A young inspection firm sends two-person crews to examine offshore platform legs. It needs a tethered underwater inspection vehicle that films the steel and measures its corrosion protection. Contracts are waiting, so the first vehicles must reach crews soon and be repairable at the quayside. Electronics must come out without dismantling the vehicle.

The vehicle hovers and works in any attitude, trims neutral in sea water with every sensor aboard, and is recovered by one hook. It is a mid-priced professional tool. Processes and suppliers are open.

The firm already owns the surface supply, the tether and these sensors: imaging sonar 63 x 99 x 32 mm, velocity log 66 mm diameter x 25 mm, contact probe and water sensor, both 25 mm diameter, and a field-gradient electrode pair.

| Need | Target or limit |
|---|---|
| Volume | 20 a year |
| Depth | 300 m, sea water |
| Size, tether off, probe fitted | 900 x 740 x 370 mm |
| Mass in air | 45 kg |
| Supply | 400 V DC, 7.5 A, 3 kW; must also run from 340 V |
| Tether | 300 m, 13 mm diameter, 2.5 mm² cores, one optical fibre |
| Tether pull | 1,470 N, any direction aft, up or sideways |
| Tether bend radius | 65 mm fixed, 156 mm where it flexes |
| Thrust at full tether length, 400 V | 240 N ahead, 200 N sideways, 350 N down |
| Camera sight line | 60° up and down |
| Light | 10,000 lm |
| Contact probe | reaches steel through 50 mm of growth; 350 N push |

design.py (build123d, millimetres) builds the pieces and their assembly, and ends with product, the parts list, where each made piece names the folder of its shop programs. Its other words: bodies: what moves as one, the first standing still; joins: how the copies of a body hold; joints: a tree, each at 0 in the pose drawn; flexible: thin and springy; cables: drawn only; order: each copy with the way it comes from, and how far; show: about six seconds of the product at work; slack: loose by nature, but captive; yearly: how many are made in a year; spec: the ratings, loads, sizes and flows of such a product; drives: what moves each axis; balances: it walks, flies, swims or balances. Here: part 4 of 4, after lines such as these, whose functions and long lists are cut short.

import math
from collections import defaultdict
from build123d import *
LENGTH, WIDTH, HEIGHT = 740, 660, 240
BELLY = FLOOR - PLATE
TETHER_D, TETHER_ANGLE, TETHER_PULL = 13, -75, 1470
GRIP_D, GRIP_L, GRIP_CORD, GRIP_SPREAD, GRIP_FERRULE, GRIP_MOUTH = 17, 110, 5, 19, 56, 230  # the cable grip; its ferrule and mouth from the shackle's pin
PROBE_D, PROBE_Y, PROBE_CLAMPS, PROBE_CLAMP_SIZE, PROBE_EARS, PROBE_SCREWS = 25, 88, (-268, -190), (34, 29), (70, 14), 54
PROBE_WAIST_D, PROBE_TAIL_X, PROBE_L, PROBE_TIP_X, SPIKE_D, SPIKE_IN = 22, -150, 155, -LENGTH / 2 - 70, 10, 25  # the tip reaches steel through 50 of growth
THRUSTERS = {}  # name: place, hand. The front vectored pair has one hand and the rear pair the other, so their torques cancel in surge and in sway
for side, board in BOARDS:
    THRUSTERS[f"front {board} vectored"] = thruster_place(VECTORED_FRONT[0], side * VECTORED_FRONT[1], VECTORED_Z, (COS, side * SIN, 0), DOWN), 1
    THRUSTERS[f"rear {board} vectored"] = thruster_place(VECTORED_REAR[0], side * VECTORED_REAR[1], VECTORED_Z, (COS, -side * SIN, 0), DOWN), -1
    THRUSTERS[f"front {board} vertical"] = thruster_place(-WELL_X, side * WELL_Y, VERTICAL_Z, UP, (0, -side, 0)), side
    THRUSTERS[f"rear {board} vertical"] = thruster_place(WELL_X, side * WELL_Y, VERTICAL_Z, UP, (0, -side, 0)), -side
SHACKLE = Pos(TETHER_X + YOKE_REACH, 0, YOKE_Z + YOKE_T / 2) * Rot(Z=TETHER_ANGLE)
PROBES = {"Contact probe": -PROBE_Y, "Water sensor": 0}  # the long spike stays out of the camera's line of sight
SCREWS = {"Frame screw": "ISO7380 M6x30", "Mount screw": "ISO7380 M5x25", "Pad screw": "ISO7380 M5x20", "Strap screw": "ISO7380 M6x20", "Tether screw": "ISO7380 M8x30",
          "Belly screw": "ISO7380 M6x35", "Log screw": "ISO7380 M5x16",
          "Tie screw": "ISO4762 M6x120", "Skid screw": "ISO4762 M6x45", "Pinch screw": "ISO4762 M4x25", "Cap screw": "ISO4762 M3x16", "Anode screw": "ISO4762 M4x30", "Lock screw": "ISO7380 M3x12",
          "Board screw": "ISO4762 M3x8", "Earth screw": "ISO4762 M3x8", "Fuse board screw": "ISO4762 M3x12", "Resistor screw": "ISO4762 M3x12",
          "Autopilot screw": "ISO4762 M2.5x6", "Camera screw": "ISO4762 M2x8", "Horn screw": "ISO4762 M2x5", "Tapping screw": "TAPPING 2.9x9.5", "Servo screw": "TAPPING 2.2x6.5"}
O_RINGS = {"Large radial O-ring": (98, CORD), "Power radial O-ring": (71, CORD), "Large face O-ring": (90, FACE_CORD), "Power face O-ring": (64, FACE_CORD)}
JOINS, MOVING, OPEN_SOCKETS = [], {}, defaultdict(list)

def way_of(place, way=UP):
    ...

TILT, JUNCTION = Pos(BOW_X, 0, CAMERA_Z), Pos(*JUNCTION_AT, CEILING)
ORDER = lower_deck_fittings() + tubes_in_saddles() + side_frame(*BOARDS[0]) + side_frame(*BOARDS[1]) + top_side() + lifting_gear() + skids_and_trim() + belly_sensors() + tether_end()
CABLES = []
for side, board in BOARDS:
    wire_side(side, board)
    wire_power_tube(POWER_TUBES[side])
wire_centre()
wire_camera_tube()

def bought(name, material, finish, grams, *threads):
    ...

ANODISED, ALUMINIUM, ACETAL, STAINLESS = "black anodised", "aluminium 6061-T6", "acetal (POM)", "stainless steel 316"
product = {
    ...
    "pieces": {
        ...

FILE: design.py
        **{f"Wide washer M{d}": bought(f"large washer ISO 7093 M{d}, A4", STAINLESS, STAINLESS, grams) for d, grams in ((5, 1.5), (6, 2.8), (8, 6.3))},
        "Washer M6": {"bought": "ISO7089 M6", "material": STAINLESS, "finish": STAINLESS},
        "Dowel": {"bought": "ISO2338 3x12"},
        # Screws of M4 and over carry a nylon locking patch and are drawn up lightly (M6: 1.5 N m); the catalogue names don't say so
        **{name: {"bought": size, "material": STAINLESS, "finish": STAINLESS} for name, size in SCREWS.items()},
        **{name: {"bought": f"ORING {inside}x{cord}", "material": "rubber NBR"} for name, (inside, cord) in O_RINGS.items()},
    },
    "bodies": {"frame": ["Lower deck-1"], **{name: body["copies"] for name, body in MOVING.items()}},
    "joins": JOINS,
    "joints": [*[{"name": name, "type": "hinge", "on": "frame", "moves": name, "at": list(place.position), "axis": list(way_of(place))} for name, (place, _) in THRUSTERS.items()],
               {"name": "camera tilt", "type": "hinge", "on": "frame", "moves": "camera", "at": list(TILT.position), "axis": [0, 1, 0], "range": [-90, 90]},
               {"name": "shackle", "type": "hinge", "on": "frame", "moves": "shackle", "at": list(SHACKLE.position), "axis": [0, 0, 1], "slack": True}],
    # At the end of the longest tether the thrusters give about 28 kgf ahead, 24 sideways and 42 downward. The level thrust acts 35 under the centre
    # of mass; the autopilot mixes that out with 12 N on each vertical thruster, 3 A a side, which these figures allow for
    "drives": [*[{"joint": name, "by": MOVING[name]["motor"], "rated": 2, "peak": 2.3, "speed": 21000} for name in THRUSTERS],
               {"joint": "camera tilt", "by": MOVING["camera"]["motor"], "rated": 0.05, "peak": 0.15, "speed": 300}],
    "balances": True,  # it swims
    "cables": CABLES,
    "order": ORDER,
    "show": [{"move": {name: -1080 * hand for name, (_, hand) in THRUSTERS.items() if "vertical" in name}, "seconds": 1.5, "steady": True},
             {"light": True, "seconds": 0.5},
             {"move": {**{name: -2160 * hand for name, (_, hand) in THRUSTERS.items()}, "camera tilt": 80}, "seconds": 1.5, "steady": True},
             {"move": {**{name: -3600 * hand for name, (_, hand) in THRUSTERS.items()}, "camera tilt": -80}, "seconds": 2, "steady": True},
             {"move": {**{name: -4320 * hand for name, (_, hand) in THRUSTERS.items()}, "camera tilt": 0}, "seconds": 1, "steady": True}],
    # The length runs from the contact probe, which stands 70 proud of the frame, to the end of the cable grip
    "spec": {"size": [round((SHACKLE * Pos(GRIP_MOUTH + GRIP_L, GRIP_D / 2)).position.X - PROBE_TIP_X), WIDTH, None], "grams": 38000, "volts": 400, "watts": 3000, "ip": 68, "depth_m": 300, "use": "sea water, outdoor",
             "loads": [*[{"on": "Tether yoke-1", "newtons": TETHER_PULL, "way": way, "at": list(SHACKLE.position)} for way in ([1, 0, 0], [0, -1, 0], [0, 0, 1])],
                       {"on": "Probe spike-1", "newtons": 350, "way": [1, 0, 0], "at": [PROBE_TIP_X, PROBES["Contact probe"], BELLY - PROBE_D / 2]}]},
}
